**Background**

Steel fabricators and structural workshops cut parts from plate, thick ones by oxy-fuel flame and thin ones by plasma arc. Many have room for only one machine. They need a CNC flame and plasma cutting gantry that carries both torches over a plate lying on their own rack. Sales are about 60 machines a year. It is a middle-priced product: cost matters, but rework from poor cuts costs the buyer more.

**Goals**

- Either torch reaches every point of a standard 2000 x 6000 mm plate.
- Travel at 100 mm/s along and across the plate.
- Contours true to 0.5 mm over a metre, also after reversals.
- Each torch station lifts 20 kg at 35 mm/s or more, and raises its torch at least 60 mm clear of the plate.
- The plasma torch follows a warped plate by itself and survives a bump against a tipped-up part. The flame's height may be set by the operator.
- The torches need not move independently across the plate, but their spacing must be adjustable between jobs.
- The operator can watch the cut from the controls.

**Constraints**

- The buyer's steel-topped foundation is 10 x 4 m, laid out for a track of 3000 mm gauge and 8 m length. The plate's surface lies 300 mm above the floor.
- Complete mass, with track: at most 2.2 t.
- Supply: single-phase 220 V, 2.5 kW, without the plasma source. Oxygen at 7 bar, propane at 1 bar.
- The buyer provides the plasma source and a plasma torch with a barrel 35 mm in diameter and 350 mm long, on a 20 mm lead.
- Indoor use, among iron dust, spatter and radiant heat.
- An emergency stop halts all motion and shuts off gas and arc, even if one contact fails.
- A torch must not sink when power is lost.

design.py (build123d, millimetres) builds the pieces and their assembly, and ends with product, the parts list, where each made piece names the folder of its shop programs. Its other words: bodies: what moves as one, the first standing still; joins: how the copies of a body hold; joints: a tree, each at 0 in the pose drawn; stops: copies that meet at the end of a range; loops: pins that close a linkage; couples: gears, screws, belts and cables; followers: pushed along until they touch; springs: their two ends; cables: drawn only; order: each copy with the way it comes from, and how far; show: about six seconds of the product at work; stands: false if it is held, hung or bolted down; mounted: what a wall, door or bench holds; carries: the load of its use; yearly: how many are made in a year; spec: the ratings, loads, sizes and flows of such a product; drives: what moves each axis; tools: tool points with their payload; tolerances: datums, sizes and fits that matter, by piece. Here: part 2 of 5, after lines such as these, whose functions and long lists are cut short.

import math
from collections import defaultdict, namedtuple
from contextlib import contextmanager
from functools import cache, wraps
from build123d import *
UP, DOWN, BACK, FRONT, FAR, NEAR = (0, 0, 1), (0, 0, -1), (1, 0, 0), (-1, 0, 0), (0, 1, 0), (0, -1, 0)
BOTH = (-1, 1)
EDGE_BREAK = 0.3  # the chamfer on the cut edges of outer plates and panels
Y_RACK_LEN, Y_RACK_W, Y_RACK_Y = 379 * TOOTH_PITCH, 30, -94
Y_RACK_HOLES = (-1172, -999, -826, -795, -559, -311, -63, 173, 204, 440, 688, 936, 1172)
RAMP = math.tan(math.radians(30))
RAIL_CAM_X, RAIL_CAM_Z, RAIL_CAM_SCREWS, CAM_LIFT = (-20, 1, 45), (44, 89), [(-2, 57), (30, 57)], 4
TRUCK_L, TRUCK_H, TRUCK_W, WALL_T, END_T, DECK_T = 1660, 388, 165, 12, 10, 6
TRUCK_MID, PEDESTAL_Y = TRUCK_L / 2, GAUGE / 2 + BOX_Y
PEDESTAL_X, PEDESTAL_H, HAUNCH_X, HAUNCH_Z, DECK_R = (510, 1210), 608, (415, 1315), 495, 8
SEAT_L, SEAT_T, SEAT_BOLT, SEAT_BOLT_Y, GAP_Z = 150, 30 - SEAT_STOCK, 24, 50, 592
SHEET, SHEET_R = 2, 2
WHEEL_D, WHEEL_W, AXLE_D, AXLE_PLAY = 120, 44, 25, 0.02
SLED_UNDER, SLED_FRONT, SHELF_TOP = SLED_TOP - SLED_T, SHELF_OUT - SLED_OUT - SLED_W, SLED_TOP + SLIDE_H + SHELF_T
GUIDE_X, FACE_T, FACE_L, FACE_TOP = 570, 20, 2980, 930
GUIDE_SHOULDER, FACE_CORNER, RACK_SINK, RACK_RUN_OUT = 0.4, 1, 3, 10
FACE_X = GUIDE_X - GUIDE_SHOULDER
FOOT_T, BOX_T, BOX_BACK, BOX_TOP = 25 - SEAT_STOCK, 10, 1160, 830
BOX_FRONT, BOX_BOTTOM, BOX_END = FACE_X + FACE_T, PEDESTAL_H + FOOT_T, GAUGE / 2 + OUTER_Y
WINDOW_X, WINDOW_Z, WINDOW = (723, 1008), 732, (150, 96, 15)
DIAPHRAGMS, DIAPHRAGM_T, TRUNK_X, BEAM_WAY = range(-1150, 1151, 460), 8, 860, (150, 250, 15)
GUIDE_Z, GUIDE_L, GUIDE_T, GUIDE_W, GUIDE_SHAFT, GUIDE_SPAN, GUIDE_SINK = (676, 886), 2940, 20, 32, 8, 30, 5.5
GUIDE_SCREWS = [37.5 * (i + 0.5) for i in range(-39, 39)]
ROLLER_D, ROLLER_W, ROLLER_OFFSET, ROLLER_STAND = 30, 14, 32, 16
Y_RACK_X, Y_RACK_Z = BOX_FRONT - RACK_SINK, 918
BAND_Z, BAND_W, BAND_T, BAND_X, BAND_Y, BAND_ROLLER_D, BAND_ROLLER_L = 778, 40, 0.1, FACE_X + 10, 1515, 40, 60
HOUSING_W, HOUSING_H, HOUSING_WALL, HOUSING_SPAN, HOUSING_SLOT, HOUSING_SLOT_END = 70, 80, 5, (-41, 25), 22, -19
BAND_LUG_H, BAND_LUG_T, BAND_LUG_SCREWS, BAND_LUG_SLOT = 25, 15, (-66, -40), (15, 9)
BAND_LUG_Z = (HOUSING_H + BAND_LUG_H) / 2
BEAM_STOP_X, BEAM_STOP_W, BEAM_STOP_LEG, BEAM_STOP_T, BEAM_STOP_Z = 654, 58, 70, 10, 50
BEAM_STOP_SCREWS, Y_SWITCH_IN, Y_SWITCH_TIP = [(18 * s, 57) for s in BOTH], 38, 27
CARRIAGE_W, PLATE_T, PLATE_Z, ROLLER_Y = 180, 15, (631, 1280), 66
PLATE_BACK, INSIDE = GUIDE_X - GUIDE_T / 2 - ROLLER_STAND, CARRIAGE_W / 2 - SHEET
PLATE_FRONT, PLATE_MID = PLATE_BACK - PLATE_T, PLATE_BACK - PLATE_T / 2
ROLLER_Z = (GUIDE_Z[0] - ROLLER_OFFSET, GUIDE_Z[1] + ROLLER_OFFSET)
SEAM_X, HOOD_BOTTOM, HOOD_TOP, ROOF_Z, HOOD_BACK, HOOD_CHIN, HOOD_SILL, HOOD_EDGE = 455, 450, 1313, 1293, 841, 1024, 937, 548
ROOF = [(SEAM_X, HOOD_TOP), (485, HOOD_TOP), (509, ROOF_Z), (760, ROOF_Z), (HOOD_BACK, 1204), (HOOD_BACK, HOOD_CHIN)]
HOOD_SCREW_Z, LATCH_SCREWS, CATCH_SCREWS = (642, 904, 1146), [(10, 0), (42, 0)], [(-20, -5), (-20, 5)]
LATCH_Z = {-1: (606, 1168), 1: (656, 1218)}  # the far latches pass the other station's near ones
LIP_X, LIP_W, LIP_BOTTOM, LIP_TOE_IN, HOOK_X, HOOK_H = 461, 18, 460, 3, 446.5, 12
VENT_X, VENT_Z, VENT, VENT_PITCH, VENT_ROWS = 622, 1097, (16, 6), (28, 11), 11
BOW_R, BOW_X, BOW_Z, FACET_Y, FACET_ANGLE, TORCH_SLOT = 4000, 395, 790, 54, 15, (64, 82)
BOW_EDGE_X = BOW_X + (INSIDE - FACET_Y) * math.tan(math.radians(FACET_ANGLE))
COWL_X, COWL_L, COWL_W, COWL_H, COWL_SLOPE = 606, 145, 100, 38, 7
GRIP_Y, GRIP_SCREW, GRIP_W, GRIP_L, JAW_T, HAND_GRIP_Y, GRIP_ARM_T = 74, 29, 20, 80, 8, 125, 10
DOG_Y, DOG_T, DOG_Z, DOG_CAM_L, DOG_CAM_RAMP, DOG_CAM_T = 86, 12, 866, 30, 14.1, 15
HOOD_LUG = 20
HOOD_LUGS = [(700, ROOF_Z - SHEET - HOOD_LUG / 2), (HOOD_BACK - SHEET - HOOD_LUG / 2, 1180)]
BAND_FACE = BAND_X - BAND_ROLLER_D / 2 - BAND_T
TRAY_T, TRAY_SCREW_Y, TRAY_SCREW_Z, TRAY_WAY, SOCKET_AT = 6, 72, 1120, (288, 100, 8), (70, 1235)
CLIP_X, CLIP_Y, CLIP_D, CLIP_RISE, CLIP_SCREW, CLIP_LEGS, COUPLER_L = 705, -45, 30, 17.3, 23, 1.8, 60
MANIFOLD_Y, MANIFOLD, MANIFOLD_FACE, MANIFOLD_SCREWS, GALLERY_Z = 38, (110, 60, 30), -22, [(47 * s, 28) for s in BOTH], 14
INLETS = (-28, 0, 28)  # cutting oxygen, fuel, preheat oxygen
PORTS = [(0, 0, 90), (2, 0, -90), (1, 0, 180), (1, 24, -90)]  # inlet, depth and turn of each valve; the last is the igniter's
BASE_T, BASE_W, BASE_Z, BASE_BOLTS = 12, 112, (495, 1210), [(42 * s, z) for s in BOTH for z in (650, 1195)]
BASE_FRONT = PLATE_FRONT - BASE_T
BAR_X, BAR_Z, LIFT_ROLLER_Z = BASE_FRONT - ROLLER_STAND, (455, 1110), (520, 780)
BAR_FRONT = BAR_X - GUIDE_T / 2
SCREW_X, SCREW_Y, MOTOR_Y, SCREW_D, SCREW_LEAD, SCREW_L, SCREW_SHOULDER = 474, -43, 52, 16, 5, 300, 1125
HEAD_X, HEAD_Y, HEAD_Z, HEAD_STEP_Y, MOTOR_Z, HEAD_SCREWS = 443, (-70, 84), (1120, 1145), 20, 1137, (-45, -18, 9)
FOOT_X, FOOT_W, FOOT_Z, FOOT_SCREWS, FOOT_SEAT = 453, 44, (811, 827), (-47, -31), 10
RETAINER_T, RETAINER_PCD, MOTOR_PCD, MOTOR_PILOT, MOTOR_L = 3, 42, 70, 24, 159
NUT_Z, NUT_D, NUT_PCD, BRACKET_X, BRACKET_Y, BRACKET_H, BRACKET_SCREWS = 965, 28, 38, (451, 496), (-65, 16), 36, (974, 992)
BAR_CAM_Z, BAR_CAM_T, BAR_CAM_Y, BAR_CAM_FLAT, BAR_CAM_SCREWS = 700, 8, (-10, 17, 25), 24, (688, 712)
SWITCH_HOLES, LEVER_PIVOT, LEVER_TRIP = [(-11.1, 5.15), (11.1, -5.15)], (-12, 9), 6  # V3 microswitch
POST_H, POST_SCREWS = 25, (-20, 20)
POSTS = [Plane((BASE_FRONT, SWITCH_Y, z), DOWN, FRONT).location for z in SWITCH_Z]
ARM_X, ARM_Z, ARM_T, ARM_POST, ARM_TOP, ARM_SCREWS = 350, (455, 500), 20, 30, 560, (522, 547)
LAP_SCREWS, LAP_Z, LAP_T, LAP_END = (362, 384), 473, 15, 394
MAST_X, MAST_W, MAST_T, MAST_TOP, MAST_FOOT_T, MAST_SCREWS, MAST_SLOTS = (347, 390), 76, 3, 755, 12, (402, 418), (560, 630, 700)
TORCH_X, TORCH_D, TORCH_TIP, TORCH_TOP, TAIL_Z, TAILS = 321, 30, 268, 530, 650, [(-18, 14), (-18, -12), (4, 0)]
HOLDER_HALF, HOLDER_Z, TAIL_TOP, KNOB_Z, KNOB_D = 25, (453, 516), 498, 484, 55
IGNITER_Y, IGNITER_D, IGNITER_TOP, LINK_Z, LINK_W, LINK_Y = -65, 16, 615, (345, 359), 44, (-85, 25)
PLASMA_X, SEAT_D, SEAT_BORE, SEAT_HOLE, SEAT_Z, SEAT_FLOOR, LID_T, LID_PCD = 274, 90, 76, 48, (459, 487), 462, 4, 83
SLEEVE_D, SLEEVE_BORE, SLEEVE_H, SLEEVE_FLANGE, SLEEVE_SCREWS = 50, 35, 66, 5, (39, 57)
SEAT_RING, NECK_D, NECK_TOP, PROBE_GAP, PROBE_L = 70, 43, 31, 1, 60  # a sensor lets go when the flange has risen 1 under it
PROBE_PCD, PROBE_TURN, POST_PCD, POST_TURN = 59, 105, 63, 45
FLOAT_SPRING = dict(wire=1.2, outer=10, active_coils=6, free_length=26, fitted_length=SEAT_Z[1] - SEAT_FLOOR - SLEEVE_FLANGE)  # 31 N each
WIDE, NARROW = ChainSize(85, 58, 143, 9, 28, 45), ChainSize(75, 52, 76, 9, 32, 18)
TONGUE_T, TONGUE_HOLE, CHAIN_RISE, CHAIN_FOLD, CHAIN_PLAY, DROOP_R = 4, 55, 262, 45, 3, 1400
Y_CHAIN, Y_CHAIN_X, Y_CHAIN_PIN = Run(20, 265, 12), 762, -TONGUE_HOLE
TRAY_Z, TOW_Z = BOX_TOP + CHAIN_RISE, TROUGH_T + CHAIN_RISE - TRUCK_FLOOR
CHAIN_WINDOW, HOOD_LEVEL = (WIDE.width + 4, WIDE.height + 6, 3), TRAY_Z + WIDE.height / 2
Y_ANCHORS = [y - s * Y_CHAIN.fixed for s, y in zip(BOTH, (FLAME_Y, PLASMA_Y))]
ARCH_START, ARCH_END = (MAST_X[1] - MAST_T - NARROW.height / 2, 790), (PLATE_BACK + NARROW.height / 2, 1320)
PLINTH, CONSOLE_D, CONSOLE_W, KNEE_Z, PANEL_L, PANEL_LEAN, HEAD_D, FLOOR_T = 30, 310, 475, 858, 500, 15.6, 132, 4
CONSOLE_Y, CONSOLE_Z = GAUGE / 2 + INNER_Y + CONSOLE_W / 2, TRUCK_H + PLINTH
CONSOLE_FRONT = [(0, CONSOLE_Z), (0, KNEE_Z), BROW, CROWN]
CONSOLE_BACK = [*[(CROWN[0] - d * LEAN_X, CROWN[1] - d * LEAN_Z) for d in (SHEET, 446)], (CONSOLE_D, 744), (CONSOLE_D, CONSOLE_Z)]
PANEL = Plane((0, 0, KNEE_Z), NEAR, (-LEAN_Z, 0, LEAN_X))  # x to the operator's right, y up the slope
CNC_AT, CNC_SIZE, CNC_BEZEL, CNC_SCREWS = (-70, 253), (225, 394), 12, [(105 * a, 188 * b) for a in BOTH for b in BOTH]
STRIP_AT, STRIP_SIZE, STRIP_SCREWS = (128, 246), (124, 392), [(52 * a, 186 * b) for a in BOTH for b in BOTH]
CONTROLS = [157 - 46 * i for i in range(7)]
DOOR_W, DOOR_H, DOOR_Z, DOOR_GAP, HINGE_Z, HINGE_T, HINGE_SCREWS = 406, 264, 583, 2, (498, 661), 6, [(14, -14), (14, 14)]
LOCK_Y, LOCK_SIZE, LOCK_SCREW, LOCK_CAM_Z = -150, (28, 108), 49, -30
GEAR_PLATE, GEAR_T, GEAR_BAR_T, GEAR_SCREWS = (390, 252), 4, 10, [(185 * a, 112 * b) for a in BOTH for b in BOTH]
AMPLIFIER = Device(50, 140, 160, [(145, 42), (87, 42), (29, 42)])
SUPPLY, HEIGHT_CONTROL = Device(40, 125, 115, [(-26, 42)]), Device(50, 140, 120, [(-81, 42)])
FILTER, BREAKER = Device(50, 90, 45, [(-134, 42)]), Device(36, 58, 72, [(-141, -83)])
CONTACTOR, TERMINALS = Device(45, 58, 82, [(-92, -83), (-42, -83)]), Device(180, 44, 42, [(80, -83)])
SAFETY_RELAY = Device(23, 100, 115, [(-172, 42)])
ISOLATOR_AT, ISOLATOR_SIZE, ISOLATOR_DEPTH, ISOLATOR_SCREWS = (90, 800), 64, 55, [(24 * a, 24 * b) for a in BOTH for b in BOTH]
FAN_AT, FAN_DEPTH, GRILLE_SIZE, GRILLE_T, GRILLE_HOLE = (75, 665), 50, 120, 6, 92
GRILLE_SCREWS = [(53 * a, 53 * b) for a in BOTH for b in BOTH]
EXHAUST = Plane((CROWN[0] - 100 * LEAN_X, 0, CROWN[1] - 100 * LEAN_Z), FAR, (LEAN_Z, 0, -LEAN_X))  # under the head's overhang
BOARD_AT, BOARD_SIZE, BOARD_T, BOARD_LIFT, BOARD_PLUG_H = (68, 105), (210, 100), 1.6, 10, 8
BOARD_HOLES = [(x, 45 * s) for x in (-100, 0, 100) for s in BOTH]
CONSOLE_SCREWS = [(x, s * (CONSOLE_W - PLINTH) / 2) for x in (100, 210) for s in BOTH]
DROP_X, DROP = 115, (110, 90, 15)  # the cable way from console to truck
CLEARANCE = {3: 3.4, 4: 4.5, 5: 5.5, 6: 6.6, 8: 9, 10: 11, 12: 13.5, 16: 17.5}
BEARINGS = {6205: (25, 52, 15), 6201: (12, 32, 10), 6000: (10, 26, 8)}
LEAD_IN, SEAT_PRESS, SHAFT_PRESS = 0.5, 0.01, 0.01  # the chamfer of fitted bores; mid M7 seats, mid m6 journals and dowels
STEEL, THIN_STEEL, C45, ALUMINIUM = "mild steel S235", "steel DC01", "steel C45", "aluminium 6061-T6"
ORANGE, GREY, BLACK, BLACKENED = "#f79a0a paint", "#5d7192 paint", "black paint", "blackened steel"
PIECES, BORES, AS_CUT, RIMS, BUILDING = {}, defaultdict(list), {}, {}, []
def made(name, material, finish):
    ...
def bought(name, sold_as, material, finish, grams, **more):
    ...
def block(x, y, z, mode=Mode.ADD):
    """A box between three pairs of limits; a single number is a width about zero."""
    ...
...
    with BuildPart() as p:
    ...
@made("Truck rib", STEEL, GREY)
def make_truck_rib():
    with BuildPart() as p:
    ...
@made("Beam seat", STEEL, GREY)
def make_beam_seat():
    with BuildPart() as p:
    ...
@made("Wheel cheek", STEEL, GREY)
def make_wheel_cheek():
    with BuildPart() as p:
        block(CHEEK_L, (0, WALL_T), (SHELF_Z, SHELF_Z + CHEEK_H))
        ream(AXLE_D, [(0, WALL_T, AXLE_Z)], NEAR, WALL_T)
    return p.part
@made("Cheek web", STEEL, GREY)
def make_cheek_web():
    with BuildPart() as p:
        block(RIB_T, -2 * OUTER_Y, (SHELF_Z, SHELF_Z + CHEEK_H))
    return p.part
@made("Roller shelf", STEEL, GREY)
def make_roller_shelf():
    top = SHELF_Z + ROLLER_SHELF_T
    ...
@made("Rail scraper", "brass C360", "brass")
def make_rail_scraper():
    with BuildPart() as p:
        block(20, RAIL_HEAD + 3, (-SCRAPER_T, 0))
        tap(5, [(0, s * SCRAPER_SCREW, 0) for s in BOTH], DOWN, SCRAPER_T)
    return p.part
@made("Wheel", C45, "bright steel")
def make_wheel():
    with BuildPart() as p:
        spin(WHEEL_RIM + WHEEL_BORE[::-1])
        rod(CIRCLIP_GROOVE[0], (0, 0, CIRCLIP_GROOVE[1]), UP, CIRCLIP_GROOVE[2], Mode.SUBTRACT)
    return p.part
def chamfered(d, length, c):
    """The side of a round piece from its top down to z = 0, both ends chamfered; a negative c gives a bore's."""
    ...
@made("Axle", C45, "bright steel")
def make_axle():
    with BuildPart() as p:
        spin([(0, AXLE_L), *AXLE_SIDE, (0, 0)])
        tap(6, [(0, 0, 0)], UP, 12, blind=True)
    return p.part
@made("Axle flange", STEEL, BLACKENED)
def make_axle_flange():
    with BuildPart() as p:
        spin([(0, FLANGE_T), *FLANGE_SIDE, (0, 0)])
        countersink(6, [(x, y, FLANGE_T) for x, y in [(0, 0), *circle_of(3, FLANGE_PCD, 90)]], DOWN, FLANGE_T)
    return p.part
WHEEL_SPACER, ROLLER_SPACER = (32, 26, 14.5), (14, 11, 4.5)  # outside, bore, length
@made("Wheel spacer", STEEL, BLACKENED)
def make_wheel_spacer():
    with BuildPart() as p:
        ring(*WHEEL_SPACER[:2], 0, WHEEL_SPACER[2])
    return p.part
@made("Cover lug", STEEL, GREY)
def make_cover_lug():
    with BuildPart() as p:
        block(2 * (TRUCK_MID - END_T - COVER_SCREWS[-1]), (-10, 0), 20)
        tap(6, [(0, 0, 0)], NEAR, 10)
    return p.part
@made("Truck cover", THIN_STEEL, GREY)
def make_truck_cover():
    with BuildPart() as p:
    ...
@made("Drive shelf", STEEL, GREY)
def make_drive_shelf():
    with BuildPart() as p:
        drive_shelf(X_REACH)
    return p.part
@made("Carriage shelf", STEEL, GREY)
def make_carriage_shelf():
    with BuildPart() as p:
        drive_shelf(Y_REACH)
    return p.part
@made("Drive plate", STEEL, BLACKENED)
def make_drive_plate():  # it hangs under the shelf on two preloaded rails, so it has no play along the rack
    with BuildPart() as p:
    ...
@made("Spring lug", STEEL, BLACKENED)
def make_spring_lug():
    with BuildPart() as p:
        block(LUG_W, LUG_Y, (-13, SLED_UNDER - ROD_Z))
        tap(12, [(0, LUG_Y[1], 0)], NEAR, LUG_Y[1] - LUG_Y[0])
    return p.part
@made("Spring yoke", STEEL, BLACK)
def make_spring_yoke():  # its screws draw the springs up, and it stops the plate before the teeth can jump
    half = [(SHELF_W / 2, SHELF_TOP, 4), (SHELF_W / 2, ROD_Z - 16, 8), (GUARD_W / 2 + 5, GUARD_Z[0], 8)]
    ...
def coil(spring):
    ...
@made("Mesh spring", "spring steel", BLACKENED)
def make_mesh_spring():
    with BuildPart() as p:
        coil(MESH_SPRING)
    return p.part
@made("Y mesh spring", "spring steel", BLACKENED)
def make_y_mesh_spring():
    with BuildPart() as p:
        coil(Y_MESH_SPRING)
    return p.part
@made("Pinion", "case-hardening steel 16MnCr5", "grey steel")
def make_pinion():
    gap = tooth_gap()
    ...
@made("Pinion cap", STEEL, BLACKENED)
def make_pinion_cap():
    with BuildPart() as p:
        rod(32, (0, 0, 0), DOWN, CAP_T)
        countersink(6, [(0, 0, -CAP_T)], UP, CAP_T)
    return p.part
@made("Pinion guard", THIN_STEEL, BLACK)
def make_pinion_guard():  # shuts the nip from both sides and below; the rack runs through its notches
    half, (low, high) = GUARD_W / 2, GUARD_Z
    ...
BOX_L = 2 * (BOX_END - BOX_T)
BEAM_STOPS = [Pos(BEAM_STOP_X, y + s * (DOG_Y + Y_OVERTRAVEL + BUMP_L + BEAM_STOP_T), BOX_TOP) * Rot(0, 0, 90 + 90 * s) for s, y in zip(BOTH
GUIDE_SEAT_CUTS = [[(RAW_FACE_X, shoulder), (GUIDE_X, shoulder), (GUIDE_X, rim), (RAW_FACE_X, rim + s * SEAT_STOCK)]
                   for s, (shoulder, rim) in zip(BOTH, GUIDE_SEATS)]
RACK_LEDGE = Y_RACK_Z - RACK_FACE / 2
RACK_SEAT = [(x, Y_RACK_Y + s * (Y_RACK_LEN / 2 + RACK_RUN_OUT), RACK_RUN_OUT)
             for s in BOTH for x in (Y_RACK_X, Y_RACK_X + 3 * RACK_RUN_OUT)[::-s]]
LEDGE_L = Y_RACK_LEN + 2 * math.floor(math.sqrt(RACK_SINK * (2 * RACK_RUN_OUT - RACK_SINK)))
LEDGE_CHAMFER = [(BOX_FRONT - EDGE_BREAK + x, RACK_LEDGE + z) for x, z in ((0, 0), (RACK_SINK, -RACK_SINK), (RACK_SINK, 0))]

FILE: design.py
@made("Beam face", STEEL, ORANGE)
def make_beam_face():  # its front and the seats of guides and rack are milled on the welded, stress-relieved beam
    with BuildPart() as p:
        block((FACE_X, BOX_FRONT), FACE_L, (PEDESTAL_H, FACE_TOP))
        for s in BOTH:
            block((FACE_X, BOX_FRONT), (s * (BOX_END - TRUCK_W), s * BOX_END), (PEDESTAL_H, BOX_BOTTOM), Mode.SUBTRACT)
        chamfer(p.edges().filter_by(Axis.X).filter_by(lambda e: not e.is_interior), FACE_CORNER)
        break_edges(p.part, FACE_T, size=EDGE_BREAK + GUIDE_SHOULDER)  # so that the guides' seats keep a broken edge too
        for section in GUIDE_SEAT_CUTS:
            prism(section, Plane.XZ, FACE_L, Mode.SUBTRACT)
        extrude(Pos(0, 0, RACK_LEDGE) * outline(RACK_SEAT), FACE_TOP - RACK_LEDGE, mode=Mode.SUBTRACT)
        extrude(Pos(0, 0, FACE_TOP - EDGE_BREAK) * outline(RACK_SEAT), RACK_SINK, taper=-45, mode=Mode.SUBTRACT)
        prism(LEDGE_CHAMFER, Plane.XZ.offset(-Y_RACK_Y), LEDGE_L, Mode.SUBTRACT)
        tap(5, [(GUIDE_X, y, z) for z in GUIDE_Z for y in GUIDE_SCREWS], BACK, 12, blind=True)
        tap(8, [(FACE_X, a * (BAND_Y + y), BAND_Z + b * BAND_LUG_Z) for a in BOTH for b in BOTH for y in BAND_LUG_SCREWS], BACK, FACE_T)
        countersink(6, [(FACE_X, Y_RACK_Y + y, Y_RACK_Z) for y in Y_RACK_HOLES], BACK, FACE_T)
    return p.part


@made("Beam top", STEEL, ORANGE)
def make_beam_top():
    with BuildPart() as p:
        block((BOX_FRONT, BOX_BACK), BOX_L, (BOX_TOP - BOX_T, BOX_TOP))
        with BuildSketch(Plane((Y_CHAIN_X, sum(Y_ANCHORS) / 2, BOX_TOP))):  # cable way
            RectangleRounded(*BEAM_WAY)
        extrude(amount=-BOX_T, mode=Mode.SUBTRACT)
        tap(5, [(Y_CHAIN_X + s * WIDE.screw, y, BOX_TOP) for y in Y_ANCHORS for s in BOTH], DOWN, BOX_T)
        tap(8, [(stop * Pos(*at)).position for stop in BEAM_STOPS for at in BEAM_STOP_SCREWS], DOWN, BOX_T)
        holes(16, [(stop * Pos(0, Y_SWITCH_IN)).position for stop in BEAM_STOPS], DOWN, BOX_T)
        break_edges(p.part, BOX_T, UP)
    return p.part


@made("Beam bottom", STEEL, ORANGE)
def make_beam_bottom():
    with BuildPart() as p:
        block((BOX_FRONT, BOX_BACK), BOX_L, (BOX_BOTTOM, BOX_BOTTOM + BOX_T))
        with BuildSketch(Plane.XY.offset(BOX_BOTTOM)):  # cable ways
            with Locations(*[(TRUNK_X, s * (PEDESTAL_Y - 10)) for s in BOTH]):
                RectangleRounded(340, 130, 15)
        extrude(amount=BOX_T, mode=Mode.SUBTRACT)
        break_edges(p.part, BOX_T, DOWN)
    return p.part


@made("Beam back", STEEL, ORANGE)
def make_beam_back():
    with BuildPart() as p:
        block((BOX_BACK - BOX_T, BOX_BACK), BOX_L, (BOX_BOTTOM + BOX_T, BOX_TOP - BOX_T))
    return p.part


def band_way():
    block((BOX_FRONT, BOX_FRONT + 18), BOX_T, (BAND_Z - 26, BAND_Z + 26), Mode.SUBTRACT)


@made("Beam end", STEEL, ORANGE)
def make_beam_end():
    with BuildPart() as p:
        block((BOX_FRONT, BOX_BACK), BOX_T, (BOX_BOTTOM, BOX_TOP))
        with BuildSketch(Plane.XZ):
            with Locations(*[(x, WINDOW_Z) for x in WINDOW_X]):
                RectangleRounded(*WINDOW)
        extrude(amount=BOX_T, both=True, mode=Mode.SUBTRACT)
        band_way()
        break_edges(p.part, BOX_T)
    return p.part


@made("Beam diaphragm", STEEL, ORANGE)
def make_beam_diaphragm():
    with BuildPart() as p:
        block((BOX_FRONT, BOX_BACK - BOX_T), DIAPHRAGM_T, (BOX_BOTTOM + BOX_T, BOX_TOP - BOX_T))
        with BuildSketch(Plane.XZ):
            with Locations((TRUNK_X, WINDOW_Z)):
                RectangleRounded(340, 100, 25)
        extrude(amount=BOX_T, both=True, mode=Mode.SUBTRACT)
        band_way()
    return p.part


@made("Beam foot", STEEL, ORANGE)
def make_beam_foot():
    with BuildPart() as p:
        block((0, SEAT_L), TRUCK_W - 1, (0, FOOT_T))
        drill(CLEARANCE[16], [(SEAT_BOLT, s * SEAT_BOLT_Y, FOOT_T) for s in BOTH], DOWN, FOOT_T)
        ream(8, [(SEAT_BOLT, 0, FOOT_T)], DOWN, FOOT_T)
    return p.part


@made("Beam stop", STEEL, BLACK)
def make_beam_stop():  # its leg points at the carriage
    with BuildPart() as p:
        block(BEAM_STOP_W, (0, BEAM_STOP_LEG), (0, BEAM_STOP_T))
        block(BEAM_STOP_W, (0, BEAM_STOP_T), (0, BEAM_STOP_LEG))
        drill(CLEARANCE[8], [(x, y, 0) for x, y in BEAM_STOP_SCREWS], UP, BEAM_STOP_T)
        tap(6, [(0, 0, BEAM_STOP_Z)], FAR, BEAM_STOP_T)
        tap(12, [(0, Y_SWITCH_IN, 0)], UP, BEAM_STOP_T, pitch=1)
    return p.part


@made("Band housing", STEEL, BLACKENED)
def make_band_housing():
    with BuildPart() as p:
        with BuildSketch(Plane.XZ.offset(-HOUSING_SPAN[1])):
            RectangleRounded(HOUSING_W, HOUSING_H, HOUSING_WALL + 1)
            RectangleRounded(HOUSING_W - 2 * HOUSING_WALL, HOUSING_H - 2 * HOUSING_WALL, 1, mode=Mode.SUBTRACT)
        extrude(amount=HOUSING_SPAN[1] - HOUSING_SPAN[0])
        with BuildSketch():
            with Locations((0, HOUSING_SLOT_END)):
                RectangleRounded(HOUSING_SLOT, 40, 5, align=(Align.CENTER, Align.MAX))
        extrude(amount=HOUSING_H, both=True, mode=Mode.SUBTRACT)
        ream(10, [(0, 0, HOUSING_H / 2)], DOWN, HOUSING_H)
    return p.part


@made("Band lug", STEEL, BLACKENED)
def make_band_lug():
    seat = FACE_X - BAND_X
    with BuildPart() as p:
        prism([(seat - BAND_LUG_T, -80), (seat, -80), (seat, HOUSING_SLOT_END), (15, HOUSING_SLOT_END), (15, -7),
               (seat - BAND_LUG_T, -7)], Plane.XY, BAND_LUG_H)
        with BuildSketch(Plane.YZ.offset(seat)):
            with Locations(*[(y, 0) for y in BAND_LUG_SCREWS]):
                SlotOverall(*BAND_LUG_SLOT)
        extrude(amount=-BAND_LUG_T, mode=Mode.SUBTRACT)
        tap(8, [(0, -7, 0)], NEAR, -7 - HOUSING_SLOT_END)
    return p.part


BAND_ROLLER_SIDE = chamfered(BAND_ROLLER_D, BAND_ROLLER_L, 1)
BAND_SEAT_R = (BEARINGS[6000][1] - SEAT_PRESS) / 2
BAND_ROLLER_SEAT = [(BAND_SEAT_R + LEAD_IN, 0), (BAND_SEAT_R, LEAD_IN), (BAND_SEAT_R, 8), (10, 8)]  # seat of a 6000, from the roller's end inward


@made("Band roller", C45, "grey steel")
def make_band_roller():
    with BuildPart() as p:
        spin(BAND_ROLLER_SIDE + BAND_ROLLER_SEAT + [(r, BAND_ROLLER_L - z) for r, z in BAND_ROLLER_SEAT[::-1]])
    return p.part


E_CLIP_GROOVE, E_CLIP_D, E_CLIP_T, E_CLIP_SLOT = 7, 14, 0.9, 0.95  # DIN 6799 7
BAND_AXLE_D, BAND_AXLE_PLAY, BAND_AXLE_NOSE = BEARINGS[6000][0] - AXLE_PLAY, 0.8, 2
BAND_AXLE_L = HOUSING_H + BAND_AXLE_PLAY + 2 * (E_CLIP_SLOT + BAND_AXLE_NOSE)
BAND_AXLE_SIDE = chamfered(BAND_AXLE_D, BAND_AXLE_L, LEAD_IN)


@made("Band axle", C45, "bright steel")
def make_band_axle():  # the inner rings stand still under the band's pull, so they are a sliding fit on it
    with BuildPart() as p:
        spin([(0, BAND_AXLE_L), *BAND_AXLE_SIDE, (0, 0)])
        with BuildSketch(Plane.XZ):
            with Locations((E_CLIP_GROOVE / 2, BAND_AXLE_NOSE), (E_CLIP_GROOVE / 2, BAND_AXLE_L - BAND_AXLE_NOSE - E_CLIP_SLOT)):
                Rectangle(BAND_AXLE_D / 2, E_CLIP_SLOT, align=Align.MIN)
        revolve(axis=Axis.Z, mode=Mode.SUBTRACT)
    return p.part


BEARING_SPACER = (19, 11, BAND_ROLLER_L - 2 * BEARINGS[6000][2] - 0.1)  # outside, bore, length
BEARING_SPACER_SIDE = chamfered(BEARING_SPACER[0], BEARING_SPACER[2], 2.5)


@made("Bearing spacer", STEEL, BLACKENED)
def make_bearing_spacer():  # it stands between the inner rings, and the roller's bore keeps it in line for the axle
    _, bore, length = BEARING_SPACER
    with BuildPart() as p:
        spin([(bore / 2, length), *BEARING_SPACER_SIDE, (bore / 2, 0)])
    return p.part


@made("Roller spacer", STEEL, BLACKENED)
def make_roller_spacer():
    with BuildPart() as p:
        ring(*ROLLER_SPACER[:2], 0, ROLLER_SPACER[2])
    return p.part


# ---------------------------------------------------------------- carriages

GRIP_SCREWS = [(GRIP_Y, BAND_Z + s * GRIP_SCREW) for s in BOTH]


@made("Carriage plate", STEEL, GREY)
def make_carriage_plate():
    with BuildPart() as p:
        block((PLATE_FRONT, PLATE_BACK), 2 * INSIDE, PLATE_Z)
        holes(24, [(PLATE_FRONT, s * ROLLER_OFFSET, LIFT_ROLLER_Z[1]) for s in BOTH], BACK, PLATE_T)
        ream(8, [(PLATE_BACK, s * ROLLER_Y, z) for s in BOTH for z in ROLLER_Z], FRONT, PLATE_T)
        drill(CLEARANCE[6], [(PLATE_FRONT, y, z) for y, z in GRIP_SCREWS], BACK, PLATE_T)
        tap(8, [(PLATE_FRONT, y, z) for y, z in BASE_BOLTS], BACK, PLATE_T)
        tap(6, [(PLATE_FRONT, s * TRAY_SCREW_Y, TRAY_SCREW_Z) for s in BOTH], BACK, PLATE_T)
        tap(5, [(PLATE_FRONT, s * NARROW.screw, ARCH_END[1] - TONGUE_HOLE) for s in BOTH], BACK, PLATE_T)
        tap(16, [(PLATE_FRONT, *SOCKET_AT)], BACK, PLATE_T, pitch=1)  # GX16 socket
        for s in BOTH:
            tap(6, [(PLATE_MID, s * INSIDE, z) for z in HOOD_SCREW_Z], (0, -s, 0), 10, blind=True)
    return p.part


@made("Carriage dog", STEEL, GREY)
def make_carriage_dog():
    front, back, low, knee, top = BEAM_STOP_X - 22, BEAM_STOP_X + 28, DOG_Z, HOOD_SILL, Y_RACK_Z + SHELF_TOP
    with BuildPart() as p:
        prism([(PLATE_BACK, top), (PLATE_BACK, knee), (front, knee, 5), (front, low), (back, low), (back, top)], Plane.XZ, DOG_T)
    return p.part


@made("Dog cam", STEEL, GREY)
def make_dog_cam():  # it meets the limit switch at the end of the range and opens it 10 before the bump stop
    under = BOX_TOP + Y_SWITCH_TIP - CAM_LIFT - DOG_Z
    with BuildPart() as p:
        prism([(0, 0), (-DOG_CAM_L, 0), (-DOG_CAM_L, under), (-DOG_CAM_RAMP, under), (0, under + DOG_CAM_RAMP * RAMP)], Plane.YZ, DOG_CAM_T)
    return p.part


@made("Band anvil", STEEL, BLACKENED)
def make_band_anvil():
    with BuildPart() as p:
        block((PLATE_BACK, BAND_FACE), GRIP_W, GRIP_L)
        drill(CLEARANCE[6], [(PLATE_BACK, 0, s * GRIP_SCREW) for s in BOTH], BACK, BAND_FACE - PLATE_BACK)
    return p.part


@made("Clamp packer", STEEL, BLACKENED)
def make_clamp_packer():
    with BuildPart() as p:
        block((PLATE_BACK, BAND_FACE - GRIP_ARM_T), GRIP_W, GRIP_L)
        drill(CLEARANCE[6], [(PLATE_BACK, 0, s * GRIP_SCREW) for s in BOTH], BACK, BAND_FACE - GRIP_ARM_T - PLATE_BACK)
    return p.part


@made("Clamp arm", STEEL, BLACKENED)
def make_clamp_arm():  # brings the plasma carriage's band clamp out beside its hood
    with BuildPart() as p:
        block((-GRIP_ARM_T, 0), (GRIP_Y - GRIP_W / 2, HAND_GRIP_Y + GRIP_W / 2), GRIP_L)
        tap(6, [(0, GRIP_Y, s * GRIP_SCREW) for s in BOTH], FRONT, GRIP_ARM_T)
        drill(CLEARANCE[6], [(0, HAND_GRIP_Y, s * GRIP_SCREW) for s in BOTH], FRONT, GRIP_ARM_T)
    return p.part


@made("Band clamp", STEEL, BLACKENED)
def make_band_clamp():
    with BuildPart() as p:
        block((0, JAW_T), GRIP_W, GRIP_L)
        tap(6, [(0, 0, s * GRIP_SCREW) for s in BOTH], BACK, JAW_T)
    return p.part


@made("Service tray", STEEL, GREY)
def make_service_tray():
    under = TRAY_Z - TRAY_T
    with BuildPart() as p:
        prism(folded([(HOOD_BACK - 6, under), (PLATE_BACK, under), (PLATE_BACK, TRAY_SCREW_Z + 12)], TRAY_T, DECK_R), Plane.XZ, 2 * INSIDE - 6)
        with BuildSketch(Plane((PLATE_BACK, 0, under))):
            RectangleRounded(*TRAY_WAY)
        extrude(amount=60, mode=Mode.SUBTRACT)
        holes(7.5, [(PLATE_BACK, s * TRAY_SCREW_Y, TRAY_SCREW_Z) for s in BOTH], BACK, TRAY_T)
        tap(5, [(Y_CHAIN_X + s * WIDE.screw, Y_CHAIN_PIN + TONGUE_HOLE, TRAY_Z) for s in BOTH], DOWN, TRAY_T)
        tap(5, [(Y_CHAIN_X + x, MANIFOLD_Y + y, TRAY_Z) for x, y in MANIFOLD_SCREWS], DOWN, TRAY_T)
        tap(5, [(CLIP_X, CLIP_Y + CLIP_SCREW, TRAY_Z)], DOWN, TRAY_T)
    return p.part


@made("Gas manifold", "brass C360", "brass")
def make_gas_manifold():  # each gas has its own blind gallery, drilled from its inlet
    length, width, height = MANIFOLD
    outlets = [(INLETS[inlet], y, height) for inlet, y, _ in PORTS]
    with BuildPart() as p:
        block(length, (MANIFOLD_FACE, MANIFOLD_FACE + width), (0, height))
        for x in INLETS:
            drill(6, [(x, MANIFOLD_FACE, GALLERY_Z)], FAR, max(y for u, y, _ in outlets if u == x) + 4 - MANIFOLD_FACE, blind=True)
        tap(10, [(x, MANIFOLD_FACE, GALLERY_Z) for x in INLETS], FAR, 10, blind=True, pitch=1)
        drill(6, outlets, DOWN, height - GALLERY_Z + 4, blind=True)
        tap(10, outlets, DOWN, 9, blind=True, pitch=1)
        drill(CLEARANCE[5], [(x, y, height) for x, y in MANIFOLD_SCREWS], DOWN, height)
    return p.part


def hood_side(side):
    prism([*skins(ROOF, SHEET, SHEET_R)[0], (689, HOOD_CHIN, 80), (689, HOOD_SILL), (HOOD_EDGE, HOOD_SILL, 5),
           (HOOD_EDGE, HOOD_BOTTOM, 25), (SEAM_X, HOOD_BOTTOM)], Plane.XZ, SHEET)
    with BuildSketch(Plane.XZ) as openings:
        for row in range(VENT_ROWS):
            with Locations((VENT_X, VENT_Z + (row - VENT_ROWS // 2) * VENT_PITCH[1])):
                with GridLocations(VENT_PITCH[0], 0, 4 + row % 2, 1):
                    Rectangle(*VENT)
        with Locations((Y_CHAIN_X, HOOD_LEVEL)):
            RectangleRounded(*CHAIN_WINDOW)
        with Locations((539, 1187), (606, 1242)):
            Circle(3)
    extrude(openings.sketch, SHEET, both=True, mode=Mode.SUBTRACT)
    holes(7, [(PLATE_MID, -SHEET / 2, z) for z in HOOD_SCREW_Z], FAR, SHEET)
    clinch_holes(3, [(SEAM_X + x, -SHEET / 2, z + dz) for z in LATCH_Z[side] for x, dz in LATCH_SCREWS], FAR, SHEET)


@made("Hood side", THIN_STEEL, ORANGE)
def make_hood_side():
    with BuildPart() as p:
        hood_side(-1)
        break_edges(p.part, SHEET, least=2 * VENT[0])
    return p.part


@made("Hood panel", THIN_STEEL, ORANGE)
def make_hood_panel():  # the far side, which unscrews for work on valves, plugs and drive
    with BuildPart() as p:
        hood_side(1)
        holes(7.5, [(x, -SHEET / 2, z) for x, z in HOOD_LUGS], FAR, SHEET)
        break_edges(p.part, SHEET, least=2 * VENT[0])
    return p.part


@made("Hood lug", STEEL, ORANGE)
def make_hood_lug():
    with BuildPart() as p:
        block(HOOD_LUG, (-10, 0), HOOD_LUG)
        tap(6, [(0, 0, 0)], NEAR, 10)
    return p.part


@made("Hood lip", THIN_STEEL, ORANGE)
def make_hood_lip():  # the cover's side slips over it, its cap rests on it and its hook drops into the notch
    top = HOOD_TOP - SHEET
    with BuildPart() as p:
        block((-LIP_W, 0), SHEET, (LIP_BOTTOM, top))
        block((HOOK_X - LIP_X - 0.5, HOOK_X - LIP_X + 2 * SHEET), SHEET, (top - HOOK_H - 1, top), Mode.SUBTRACT)
    return p.part


@made("Hood roof", THIN_STEEL, ORANGE)
def make_hood_roof():
    with BuildPart() as p:
        prism(folded(ROOF), Plane.XZ, 2 * INSIDE)
        with BuildSketch(Plane((ARCH_END[0], 0, ROOF_Z))):
            RectangleRounded(NARROW.height + 8, NARROW.width + 8, 3)
        extrude(amount=-SHEET, mode=Mode.SUBTRACT)
    return p.part


@made("Hood cowl", THIN_STEEL, ORANGE)
def make_hood_cowl():  # on the plasma station's hood only
    rear = COWL_H + COWL_L * math.tan(math.radians(COWL_SLOPE))
    with BuildPart() as p:
        prism(folded([(-COWL_W / 2, -rear), (-COWL_W / 2, 0), (COWL_W / 2, 0), (COWL_W / 2, -rear)]), Plane.YZ.offset(COWL_L / 2), COWL_L)
        prism([(0, -COWL_H), (0, -rear), (COWL_L, -rear)], Plane.XZ, COWL_W, Mode.SUBTRACT)
    return p.part


def bow(apex, radius, mode):
    """The drum about y whose surface passes through the apex of the cover's arc."""
    with Locations(apex * Pos(radius, 0, 0) * Rot(90, 0, 0)):
        Cylinder(radius, 6 * CARRIAGE_W, rotation=(0, 0, 90), mode=mode)


def bowed_strip(span, apex, radius):
    with BuildPart(mode=Mode.PRIVATE) as drum:
        block((BOW_X - 1, SEAM_X), span, (HOOD_BOTTOM, HOOD_TOP - SHEET))
        bow(apex, radius, Mode.INTERSECT)
    return thicken(drum.faces().filter_by(GeomType.CYLINDER)[0], -SHEET)


def skins_of(strip):
    """The outer and the inner face of a bowed strip."""
    return strip.faces().sort_by(SortBy.AREA)[-2:].sort_by(Axis.X)

def facet(side):
    apex = Pos(BOW_X, side * FACET_Y, BOW_Z) * Rot(0, 0, -side * FACET_ANGLE)
    root = FACET_Y + SHEET * math.sin(math.radians(FACET_ANGLE))
    strip = AS_CUT[BUILDING[-1]] = bowed_strip((side * root, side * INSIDE), apex, BOW_R / math.cos(math.radians(FACET_ANGLE)))
    chamfer(skins_of(strip)[0].edges().sort_by(SortBy.LENGTH)[-2:], EDGE_BREAK)


@made("Cover front", THIN_STEEL, ORANGE)
def make_cover_front():
    with BuildPart() as p:
        bowed_strip(2 * FACET_Y, Pos(BOW_X, 0, BOW_Z), BOW_R)
        with BuildSketch(Plane.YZ):
            with Locations((0, HOOD_BOTTOM)):
                RectangleRounded(TORCH_SLOT[0], 2 * TORCH_SLOT[1], 28)
        extrude(amount=SEAM_X, mode=Mode.SUBTRACT)
        AS_CUT["Cover front"] = p.part
        outer, inner = skins_of(p.part)
        foot = inner.edges().filter_by_position(Axis.Z, HOOD_BOTTOM, HOOD_BOTTOM + TORCH_SLOT[1] + SHEET)
        chamfer([*outer.edges().sort_by(Axis.Z)[:-1], *foot], EDGE_BREAK)
    return p.part


@made("Near facet", THIN_STEEL, ORANGE)
def make_near_facet():
    with BuildPart() as p:
        facet(-1)
    return p.part


@made("Far facet", THIN_STEEL, ORANGE)
def make_far_facet():
    with BuildPart() as p:
        facet(1)
    return p.part


def cover_side(side):
    block((BOW_X, SEAM_X), SHEET, (HOOD_BOTTOM, HOOD_TOP))
    bow(Pos(BOW_EDGE_X, 0, BOW_Z), BOW_R, Mode.INTERSECT)
    clinch_holes(3, [(SEAM_X + x, -SHEET / 2, z + dz) for z in LATCH_Z[side] for x, dz in CATCH_SCREWS], FAR, SHEET)


@made("Cover side", THIN_STEEL, ORANGE)
def make_cover_side():
    with BuildPart() as p:
        cover_side(-1)
        break_edges(p.part, SHEET)
    return p.part


@made("Far cover side", THIN_STEEL, ORANGE)
def make_far_cover_side():
    with BuildPart() as p:
        cover_side(1)
        break_edges(p.part, SHEET)
    return p.part


@made("Cover hook", THIN_STEEL, ORANGE)
def make_cover_hook():
    with BuildPart() as p:
        block((0, SHEET), 2 * INSIDE, (-HOOK_H, 0))
    return p.part


@made("Cover cap", THIN_STEEL, ORANGE)
def make_cover_cap():
    sag = BOW_R - math.sqrt(BOW_R ** 2 - (HOOD_TOP - SHEET - BOW_Z) ** 2)
    half = [(SEAM_X, INSIDE), (BOW_EDGE_X + sag, INSIDE), (BOW_X + sag, FACET_Y)]
    with BuildPart() as p:
        prism(half + [(x, -y) for x, y in half[::-1]], Plane.XY.offset(HOOD_TOP - SHEET / 2), SHEET)
    return p.part


# ---------------------------------------------------------------- lifters

BASE_SCREWS = [(y, sum(HEAD_Z) / 2) for y in HEAD_SCREWS] + [(y, sum(FOOT_Z) / 2) for y in FOOT_SCREWS]
SCREW_AT, MOTOR_AT = (SCREW_X, SCREW_Y), (SCREW_X, MOTOR_Y)


@made("Lifter base", ALUMINIUM, "aluminium")
def make_lifter_base():
    with BuildPart() as p:
        block((BASE_FRONT, PLATE_FRONT), BASE_W, BASE_Z)
        fillet(p.edges().filter_by(Axis.X), 5)
        ream(8, [(BASE_FRONT, s * ROLLER_OFFSET, z) for s in BOTH for z in LIFT_ROLLER_Z], BACK, BASE_T)
        drill(CLEARANCE[8], [(BASE_FRONT, y, z) for y, z in BASE_BOLTS], BACK, BASE_T)
        countersink(6, [(PLATE_FRONT, y, z) for y, z in BASE_SCREWS], FRONT, BASE_T)
        tap(5, [(post * Pos(x, 0)).position for post in POSTS for x in POST_SCREWS], BACK, BASE_T)
        break_edges(p.part, BASE_T)
    return p.part


@made("Lifter head", ALUMINIUM, "aluminium")
def make_lifter_head():
    under, top = HEAD_Z
    with BuildPart() as p:
        block((HEAD_X, BASE_FRONT), HEAD_Y, HEAD_Z)
        block((HEAD_X, BASE_FRONT), (HEAD_STEP_Y, HEAD_Y[1]), (under, MOTOR_Z), Mode.SUBTRACT)
        drill(BEARINGS[6201][1], [(*SCREW_AT, top)], DOWN, top - SCREW_SHOULDER, blind=True, kind="bore")
        drill(27, [(*SCREW_AT, top)], DOWN, top - under, kind="pocket")
        drill(MOTOR_PILOT + 2, [(*MOTOR_AT, top)], DOWN, top - MOTOR_Z, kind="pocket")  # the motor shifts 0.8 each way to tension the belt
        drill(CLEARANCE[6], [(x, y, top) for x, y in circle_of(4, MOTOR_PCD, centre=MOTOR_AT)], DOWN, top - MOTOR_Z)
        tap(4, [(x, y, top) for x, y in circle_of(4, RETAINER_PCD, centre=SCREW_AT)], DOWN, 8, blind=True)
        tap(6, [(BASE_FRONT, y, sum(HEAD_Z) / 2) for y in HEAD_SCREWS], FRONT, 15, blind=True)
    return p.part


@made("Lifter foot", ALUMINIUM, "aluminium")
def make_lifter_foot():
    with BuildPart() as p:
        block((FOOT_X, BASE_FRONT), (SCREW_Y - FOOT_W / 2, SCREW_Y + FOOT_W / 2), FOOT_Z)
        drill(BEARINGS[6000][1], [(*SCREW_AT, FOOT_Z[1])], DOWN, FOOT_SEAT + 1, blind=True, kind="bore")
        drill(21, [(*SCREW_AT, FOOT_Z[1])], DOWN, FOOT_Z[1] - FOOT_Z[0], kind="pocket")
        tap(6, [(BASE_FRONT, y, sum(FOOT_Z) / 2) for y in FOOT_SCREWS], FRONT, 15, blind=True)
    return p.part


@made("Bearing retainer", STEEL, BLACKENED)
def make_bearing_retainer():
    with BuildPart() as p:
        ring(54, 28, 0, RETAINER_T)
        holes(CLEARANCE[4], [(x, y, 0) for x, y in circle_of(4, RETAINER_PCD)], UP, RETAINER_T)
    return p.part


@made("Nut bracket", ALUMINIUM, "aluminium")
def make_nut_bracket():
    front, back = BRACKET_X
    with BuildPart() as p:
        block(BRACKET_X, BRACKET_Y, (NUT_Z, NUT_Z + BRACKET_H))
        block((BAR_FRONT, back), GUIDE_W + 2, (NUT_Z, NUT_Z + BRACKET_H), Mode.SUBTRACT)
        drill(NUT_D, [(*SCREW_AT, NUT_Z)], UP, BRACKET_H, kind="bore")  # 1605 ball nut
        tap(5, [(x, y, NUT_Z) for x, y in circle_of(4, NUT_PCD, centre=SCREW_AT)], UP, 12, blind=True)
        drill(CLEARANCE[6], [(front, 0, z) for z in BRACKET_SCREWS], BACK, BAR_FRONT - front)
    return p.part


@made("Bar cam", STEEL, BLACKENED)
def make_bar_cam():  # it lifts a switch's roller by 1.2 at each end of the stroke, and by 2 at most if the slide runs on
    heel, foot, crest = BAR_CAM_Y
    half = BAR_CAM_FLAT / 2 + (crest - foot) / RAMP
    side = [(heel, half), (foot, half), (crest, BAR_CAM_FLAT / 2)]
    with BuildPart() as p:
        prism(side + [(y, -z) for y, z in side[::-1]], Plane.YZ, BAR_CAM_T)
        drill(CLEARANCE[6], [(-BAR_CAM_T / 2, 0, z - BAR_CAM_Z) for z in BAR_CAM_SCREWS], BACK, BAR_CAM_T)
    return p.part


@made("Switch post", ALUMINIUM, "aluminium")
def make_switch_post():  # it shifts 0.8 each way on its screws to set the switch
    with BuildPart() as p:
        block(56, 20, (0, POST_H))
        drill(CLEARANCE[6], [(x, 0, POST_H) for x in POST_SCREWS], DOWN, POST_H)
        tap(3, [(x, y, POST_H) for x, y in SWITCH_HOLES], DOWN, 7, blind=True)
    return p.part


# ---------------------------------------------------------------- torch slides

ARM_OUTLINE = [(ARM_X, ARM_Z[0]), (BAR_FRONT, ARM_Z[0]), (BAR_FRONT, ARM_TOP), (BAR_FRONT - ARM_POST, ARM_TOP),
               (BAR_FRONT - ARM_POST, ARM_Z[1], 10), (ARM_X, ARM_Z[1])]
LAP_Y = (ARM_T / 2, ARM_T / 2 + LAP_T)


@made("Torch arm", ALUMINIUM, "aluminium")
def make_torch_arm():
    with BuildPart() as p:
        prism(ARM_OUTLINE, Plane.XZ, ARM_T)
        tap(8, [(x, ARM_T / 2, LAP_Z) for x in LAP_SCREWS], NEAR, ARM_T)
        tap(6, [(x, 0, ARM_Z[1]) for x in MAST_SCREWS], DOWN, 15, blind=True)
        drill(CLEARANCE[6], [(BAR_FRONT, 0, z) for z in ARM_SCREWS], FRONT, ARM_POST)
    return p.part


@made("Mast", THIN_STEEL, BLACK)
def make_mast():
    (lip, web), half, bottom = MAST_X, MAST_W / 2, ARM_Z[1] + MAST_FOOT_T
    with BuildPart() as p:
        prism(folded([(lip, half), (web, half), (web, -half), (lip, -half)], MAST_T, MAST_T),
              Plane.XY.offset((bottom + MAST_TOP) / 2), MAST_TOP - bottom)
        with BuildSketch(Plane.XZ):
            with Locations(*[(lip + 19, z) for z in MAST_SLOTS]):
                SlotOverall(50, 12, rotation=90)
        extrude(amount=MAST_W, both=True, mode=Mode.SUBTRACT)
        with BuildSketch(Plane.YZ.offset(web)):
            with Locations(*[(14 * s, z) for s in BOTH for z in MAST_SLOTS]):
                SlotOverall(50, 12, rotation=90)
        extrude(amount=-MAST_T, mode=Mode.SUBTRACT)
        clinch_holes(5, [(web, s * NARROW.screw, ARCH_START[1] - TONGUE_HOLE) for s in BOTH], FRONT, MAST_T)
    return p.part


@made("Mast foot", STEEL, BLACK)
def make_mast_foot():
    half = [(MAST_X[0], MAST_W / 2), (MAST_X[1], MAST_W / 2), (MAST_X[1] + 10, 20), (MAST_SCREWS[1] + 12, 20, 4)]
    with BuildPart() as p:
        prism(half + [(q[0], -q[1], *q[2:]) for q in half[::-1]], Plane.XY.offset(ARM_Z[1] + MAST_FOOT_T / 2), MAST_FOOT_T)
        drill(CLEARANCE[6], [(x, 0, ARM_Z[1]) for x in MAST_SCREWS], UP, MAST_FOOT_T)
    return p.part


@made("Torch holder", ALUMINIUM, "aluminium")
def make_torch_holder():
    back = TORCH_X + HOLDER_HALF
    with BuildPart() as p:
        block((TORCH_X - HOLDER_HALF, back), 2 * HOLDER_HALF, HOLDER_Z)
        block((back, LAP_END), LAP_Y, (HOLDER_Z[0], TAIL_TOP))
        drill(TORCH_D, [(TORCH_X, 0, HOLDER_Z[1])], DOWN, HOLDER_Z[1] - HOLDER_Z[0], kind="bore")
        tap(10, [(TORCH_X - HOLDER_HALF, 0, KNOB_Z)], BACK, HOLDER_HALF - TORCH_D / 2 + 2)
        drill(CLEARANCE[8], [(x, LAP_Y[0], LAP_Z) for x in LAP_SCREWS], FAR, LAP_T)
    return p.part


KNOB_SIDE = [(4, 0), (5, -1), (5, -18), (3.8, -18), (3.8, -22), (7, -22), (7, -28), (KNOB_D / 2 - 2, -31), (KNOB_D / 2, -33),
             (KNOB_D / 2, -40), (KNOB_D / 2 - 2, -42)]


@bought("Torch knob", "knurled knob screw M10, 55 across, stainless", "stainless steel 304", "stainless steel", 220)
def make_torch_knob():
    with BuildPart() as p:
        spin([(0, 0), *KNOB_SIDE, (0, KNOB_SIDE[-1][1])])
        thread(True, 10, (0, 0, 0), DOWN, 18)
    return p.part


@made("Igniter link", ALUMINIUM, "aluminium")
def make_igniter_link():
    with BuildPart() as p:
        block(LINK_W, LINK_Y, LINK_Z)
        for d, y in ((TORCH_D, 0), (IGNITER_D, IGNITER_Y)):
            drill(d, [(0, y, LINK_Z[1])], DOWN, LINK_Z[1] - LINK_Z[0], kind="bore")
            tap(6, [(LINK_W / 2, y, sum(LINK_Z) / 2)], FRONT, (LINK_W - d) / 2 + 1)
    return p.part


PROBES, FLOAT_POSTS, LID_SCREWS = circle_of(3, PROBE_PCD, PROBE_TURN), circle_of(3, POST_PCD, POST_TURN), circle_of(3, LID_PCD, POST_TURN)
FLOAT_KEY = circle_of(1, POST_PCD, (PROBE_TURN + POST_TURN) / 2)[0]


def plasma_seat_plan():
    with BuildSketch() as plan:
        with Locations((PLASMA_X, 0)):
            Circle(SEAT_D / 2)
        with Locations((PLASMA_X, LAP_Y[0])):
            Rectangle(LAP_END - PLASMA_X, LAP_T, align=Align.MIN)
        fillet([v for v in plan.vertices() if PLASMA_X < v.X < ARM_X and v.Y > 1], 9)
    return plan.sketch


@made("Plasma seat", ALUMINIUM, "aluminium")
def make_plasma_seat():
    under, top = SEAT_Z
    with BuildPart() as p:
        extrude(Pos(0, 0, under) * plasma_seat_plan(), top - under)
        drill(SEAT_BORE, [(PLASMA_X, 0, top)], DOWN, top - SEAT_FLOOR, blind=True, kind="bore")
        drill(SEAT_RING, [(PLASMA_X, 0, SEAT_FLOOR)], DOWN, PROBE_GAP, blind=True, kind="pocket")
        drill(SEAT_HOLE, [(PLASMA_X, 0, top)], DOWN, top - under, kind="pocket")
        tap(3, [(PLASMA_X + x, y, top) for x, y in LID_SCREWS], DOWN, 7, blind=True)
        drill(CLEARANCE[8], [(x, LAP_Y[1], LAP_Z) for x in LAP_SCREWS], NEAR, LAP_T)
    return p.part


LAND_R = SEAT_BORE / 2 - 0.03  # a narrow land centres the flange and lets it tilt
SLEEVE_SIDE = [(SLEEVE_D / 2 - 1, SLEEVE_H), (SLEEVE_D / 2, SLEEVE_H - 1), (SLEEVE_D / 2, NECK_TOP), (NECK_D / 2, NECK_TOP),
               (NECK_D / 2, SLEEVE_FLANGE), (LAND_R - 0.45, SLEEVE_FLANGE), (LAND_R, 1.2), (LAND_R, 0.4), (LAND_R - 0.4, 0)]
SLEEVE_INSIDE = [(SLEEVE_BORE / 2 + 1, SLEEVE_H), (SLEEVE_BORE / 2, SLEEVE_H - 1), (SLEEVE_BORE / 2, 0)]  # 35 machine torch barrel


@made("Plasma sleeve", ALUMINIUM, "aluminium")
def make_plasma_sleeve():  # three springs seat it with 93 N; it lifts by 8 on the plate, and tilts by 6 degrees in a collision
    with BuildPart() as p:
        spin(SLEEVE_SIDE + SLEEVE_INSIDE[::-1])
        tap(6, [(0, SLEEVE_D / 2, z) for z in SLEEVE_SCREWS], NEAR, (SLEEVE_D - SLEEVE_BORE) / 2 + 1)
        tap(8, [(x, y, 0) for x, y in PROBES], UP, SLEEVE_FLANGE, pitch=1)
        drill(5.5, [(*FLOAT_KEY, 0)], UP, SLEEVE_FLANGE)
    return p.part


@made("Plasma lid", "stainless steel 304", "stainless steel")
def make_plasma_lid():
    with BuildPart() as p:
        ring(SEAT_D, SLEEVE_D + 0.6, 0, LID_T)
        holes(15, [(x, y, 0) for x, y in PROBES], UP, LID_T)
        drill(CLEARANCE[3], [(x, y, 0) for x, y in LID_SCREWS], UP, LID_T)
        tap(6, [(x, y, 0) for x, y in FLOAT_POSTS], UP, LID_T)
        tap(4, [(*FLOAT_KEY, 0)], UP, LID_T)
    return p.part


@made("Float spring", "spring steel", BLACKENED)
def make_float_spring():
    with BuildPart() as p:
        coil(FLOAT_SPRING)
    return p.part


# ---------------------------------------------------------------- console

CONSOLE_INSIDE, PLINTH_WALL = CONSOLE_W - 2 * SHEET, 3


def mitre(length):
    """Both ends of a plinth member that lies along x, with its long side at +y."""
    prism([(-length / 2, PLINTH / 2), (PLINTH - length / 2, -PLINTH / 2), (length / 2 - PLINTH, -PLINTH / 2), (length / 2, PLINTH / 2)],
          Plane.XY, 2 * PLINTH, Mode.INTERSECT)


@made("Plinth rail", STEEL, GREY)
def make_plinth_rail():
    with BuildPart() as p:
        with BuildSketch(Plane.YZ):
            RectangleRounded(PLINTH, PLINTH, PLINTH_WALL + 1)
            RectangleRounded(PLINTH - 2 * PLINTH_WALL, PLINTH - 2 * PLINTH_WALL, 1, mode=Mode.SUBTRACT)
        extrude(amount=CONSOLE_W / 2, both=True)
        mitre(CONSOLE_W)
    return p.part


@made("Plinth end", STEEL, GREY)
def make_plinth_end():
    with BuildPart() as p:
        block(CONSOLE_D, PLINTH, PLINTH)
        mitre(CONSOLE_D)
        tap(6, [(x - CONSOLE_D / 2, 0, PLINTH / 2) for x, y in CONSOLE_SCREWS if y > 0], DOWN, 12, blind=True)
    return p.part


def console_side():
    prism(skins(CONSOLE_FRONT, SHEET, SHEET_R)[0] + skins(CONSOLE_BACK, SHEET, SHEET_R)[0][1:], Plane.XZ, SHEET)


def grille_opening(face):
    with BuildSketch(face) as opening:
        RectangleRounded(GRILLE_HOLE, GRILLE_HOLE, 3)
    extrude(opening.sketch, -SHEET, mode=Mode.SUBTRACT)
    clinch_holes(4, [face.from_local_coords((x, y, 0)) for x, y in GRILLE_SCREWS], -face.z_dir, SHEET)


@made("Console side", THIN_STEEL, ORANGE)
def make_console_side():
    with BuildPart() as p:
        console_side()
        break_edges(p.part, SHEET, NEAR)
    return p.part


@made("Far console side", THIN_STEEL, ORANGE)
def make_far_console_side():  # takes the filter fan and the main switch
    x, z = ISOLATOR_AT
    with BuildPart() as p:
        console_side()
        grille_opening(Plane((FAN_AT[0], SHEET / 2, FAN_AT[1]), BACK, FAR))
        holes(12, [(x, SHEET / 2, z)], NEAR, SHEET)
        holes(5, [(x + u, SHEET / 2, z + v) for u, v in ISOLATOR_SCREWS], NEAR, SHEET)
        break_edges(p.part, SHEET, FAR)
    return p.part


@made("Console front", THIN_STEEL, ORANGE)
def make_console_front():
    with BuildPart() as p:
        prism(folded(CONSOLE_FRONT), Plane.XZ, CONSOLE_INSIDE)
        with BuildSketch(Plane.YZ):
            with Locations((0, DOOR_Z)):
                RectangleRounded(DOOR_W, DOOR_H, 4)
        extrude(amount=SHEET, mode=Mode.SUBTRACT)
        for at, (width, height), screws in ((CNC_AT, CNC_SIZE, CNC_SCREWS), (STRIP_AT, STRIP_SIZE, STRIP_SCREWS)):
            with BuildSketch(PANEL):
                with Locations(at):
                    RectangleRounded(width - 34, height - 34, 3)
            extrude(amount=-SHEET, mode=Mode.SUBTRACT)
            clinch_holes(4, [PANEL.from_local_coords((at[0] + x, at[1] + y, 0)) for x, y in screws], -PANEL.z_dir, SHEET)
        clinch_holes(4, [(0, DOOR_W / 2 + y, z + dz) for z in HINGE_Z for y, dz in HINGE_SCREWS], BACK, SHEET)
        break_edges(p.part, SHEET)
    return p.part


@made("Console back", THIN_STEEL, ORANGE)
def make_console_back():
    with BuildPart() as p:
        prism(folded(CONSOLE_BACK), Plane.XZ, CONSOLE_INSIDE)
        grille_opening(EXHAUST)
        break_edges(p.part, SHEET)
    return p.part


@made("Console floor", STEEL, ORANGE)
def make_console_floor():
    with BuildPart() as p:
        block((SHEET, CONSOLE_D - SHEET), CONSOLE_INSIDE, (0, FLOOR_T))
        with BuildSketch(Plane((DROP_X, PEDESTAL_Y - CONSOLE_Y, 0))):
            RectangleRounded(*DROP)
        extrude(amount=FLOOR_T, mode=Mode.SUBTRACT)
        holes(7.5, [(x, y, 0) for x, y in CONSOLE_SCREWS], UP, FLOOR_T)
        tap(3, [(BOARD_AT[0] - y, BOARD_AT[1] + x, 0) for x, y in BOARD_HOLES], UP, FLOOR_T)
    return p.part


@made("Console door", THIN_STEEL, ORANGE)
def make_console_door():
    with BuildPart() as p:
        with BuildSketch(Plane.YZ):
            with Locations((0, DOOR_Z)):
                RectangleRounded(DOOR_W - 2 * DOOR_GAP, DOOR_H - 2 * DOOR_GAP, 3)
            with Locations((LOCK_Y, DOOR_Z)):
                Rectangle(LOCK_SIZE[0] - 5, LOCK_SIZE[1] - 23, mode=Mode.SUBTRACT)
        extrude(amount=SHEET)
        clinch_holes(4, [(0, DOOR_W / 2 - y, z + dz) for z in HINGE_Z for y, dz in HINGE_SCREWS], BACK, SHEET)
        clinch_holes(3, [(0, LOCK_Y, DOOR_Z + s * LOCK_SCREW) for s in BOTH], BACK, SHEET)
        break_edges(p.part, SHEET)
    return p.part


@made("Door stop", THIN_STEEL, ORANGE)
def make_door_stop():
    with BuildPart() as p:
        block((SHEET, 2 * SHEET), 300, 24)
    return p.part


@made("Mounting bar", STEEL, ORANGE)
def make_mounting_bar():
    with BuildPart() as p:
        block(20, GEAR_PLATE[1], (-GEAR_BAR_T, 0))
        tap(6, [(0, y, 0) for x, y in GEAR_SCREWS if x > 0], DOWN, GEAR_BAR_T)
    return p.part


def device_screws(device):
    return [(x, y + s * (device.height / 2 + 6)) for x, y in device.places for s in BOTH]

DEVICES = {"Servo amplifier": AMPLIFIER, "Power supply": SUPPLY, "Height controller": HEIGHT_CONTROL, "Mains filter": FILTER,
           "Circuit breaker": BREAKER, "Contactor": CONTACTOR, "Safety relay": SAFETY_RELAY, "Terminal strip": TERMINALS}


@made("Mounting plate", "galvanised steel DX51D", "zinc steel")
def make_mounting_plate():
    with BuildPart() as p:
        with BuildSketch():
            RectangleRounded(*GEAR_PLATE, 4)
        extrude(amount=GEAR_T)
        holes(7.5, [(x, y, 0) for x, y in GEAR_SCREWS], UP, GEAR_T)
        tap(4, [(x, y, 0) for device in DEVICES.values() for x, y in device_screws(device)], UP, GEAR_T)
    return p.part


@made("Switch strip", "aluminium 5052-H32", "aluminium")
def make_switch_strip():
    with BuildPart() as p:
        with BuildSketch():
            RectangleRounded(*STRIP_SIZE, 3)
        extrude(amount=SHEET)
        holes(22.5, [(0, y, 0) for y in CONTROLS[:2]], UP, SHEET)  # IEC 60947-5-1 buttons
        holes(12.3, [(0, y, 0) for y in CONTROLS[2:]], UP, SHEET)
        holes(CLEARANCE[4], [(x, y, 0) for x, y in STRIP_SCREWS], UP, SHEET)
        break_edges(p.part, SHEET)
    return p.part


@made("Relay board", "FR4", "green plastic")
def make_relay_board():
    with BuildPart() as p:
        block(*BOARD_SIZE, (0, BOARD_T))
        holes(3.2, [(x, y, 0) for x, y in BOARD_HOLES], UP, BOARD_T)
    return p.part


# ---------------------------------------------------------------- bought drive parts

SERVO = "AC servo motor 80 frame, 220 V 750 W, 2.4 N m, 3000 rpm, with 17-bit encoder"
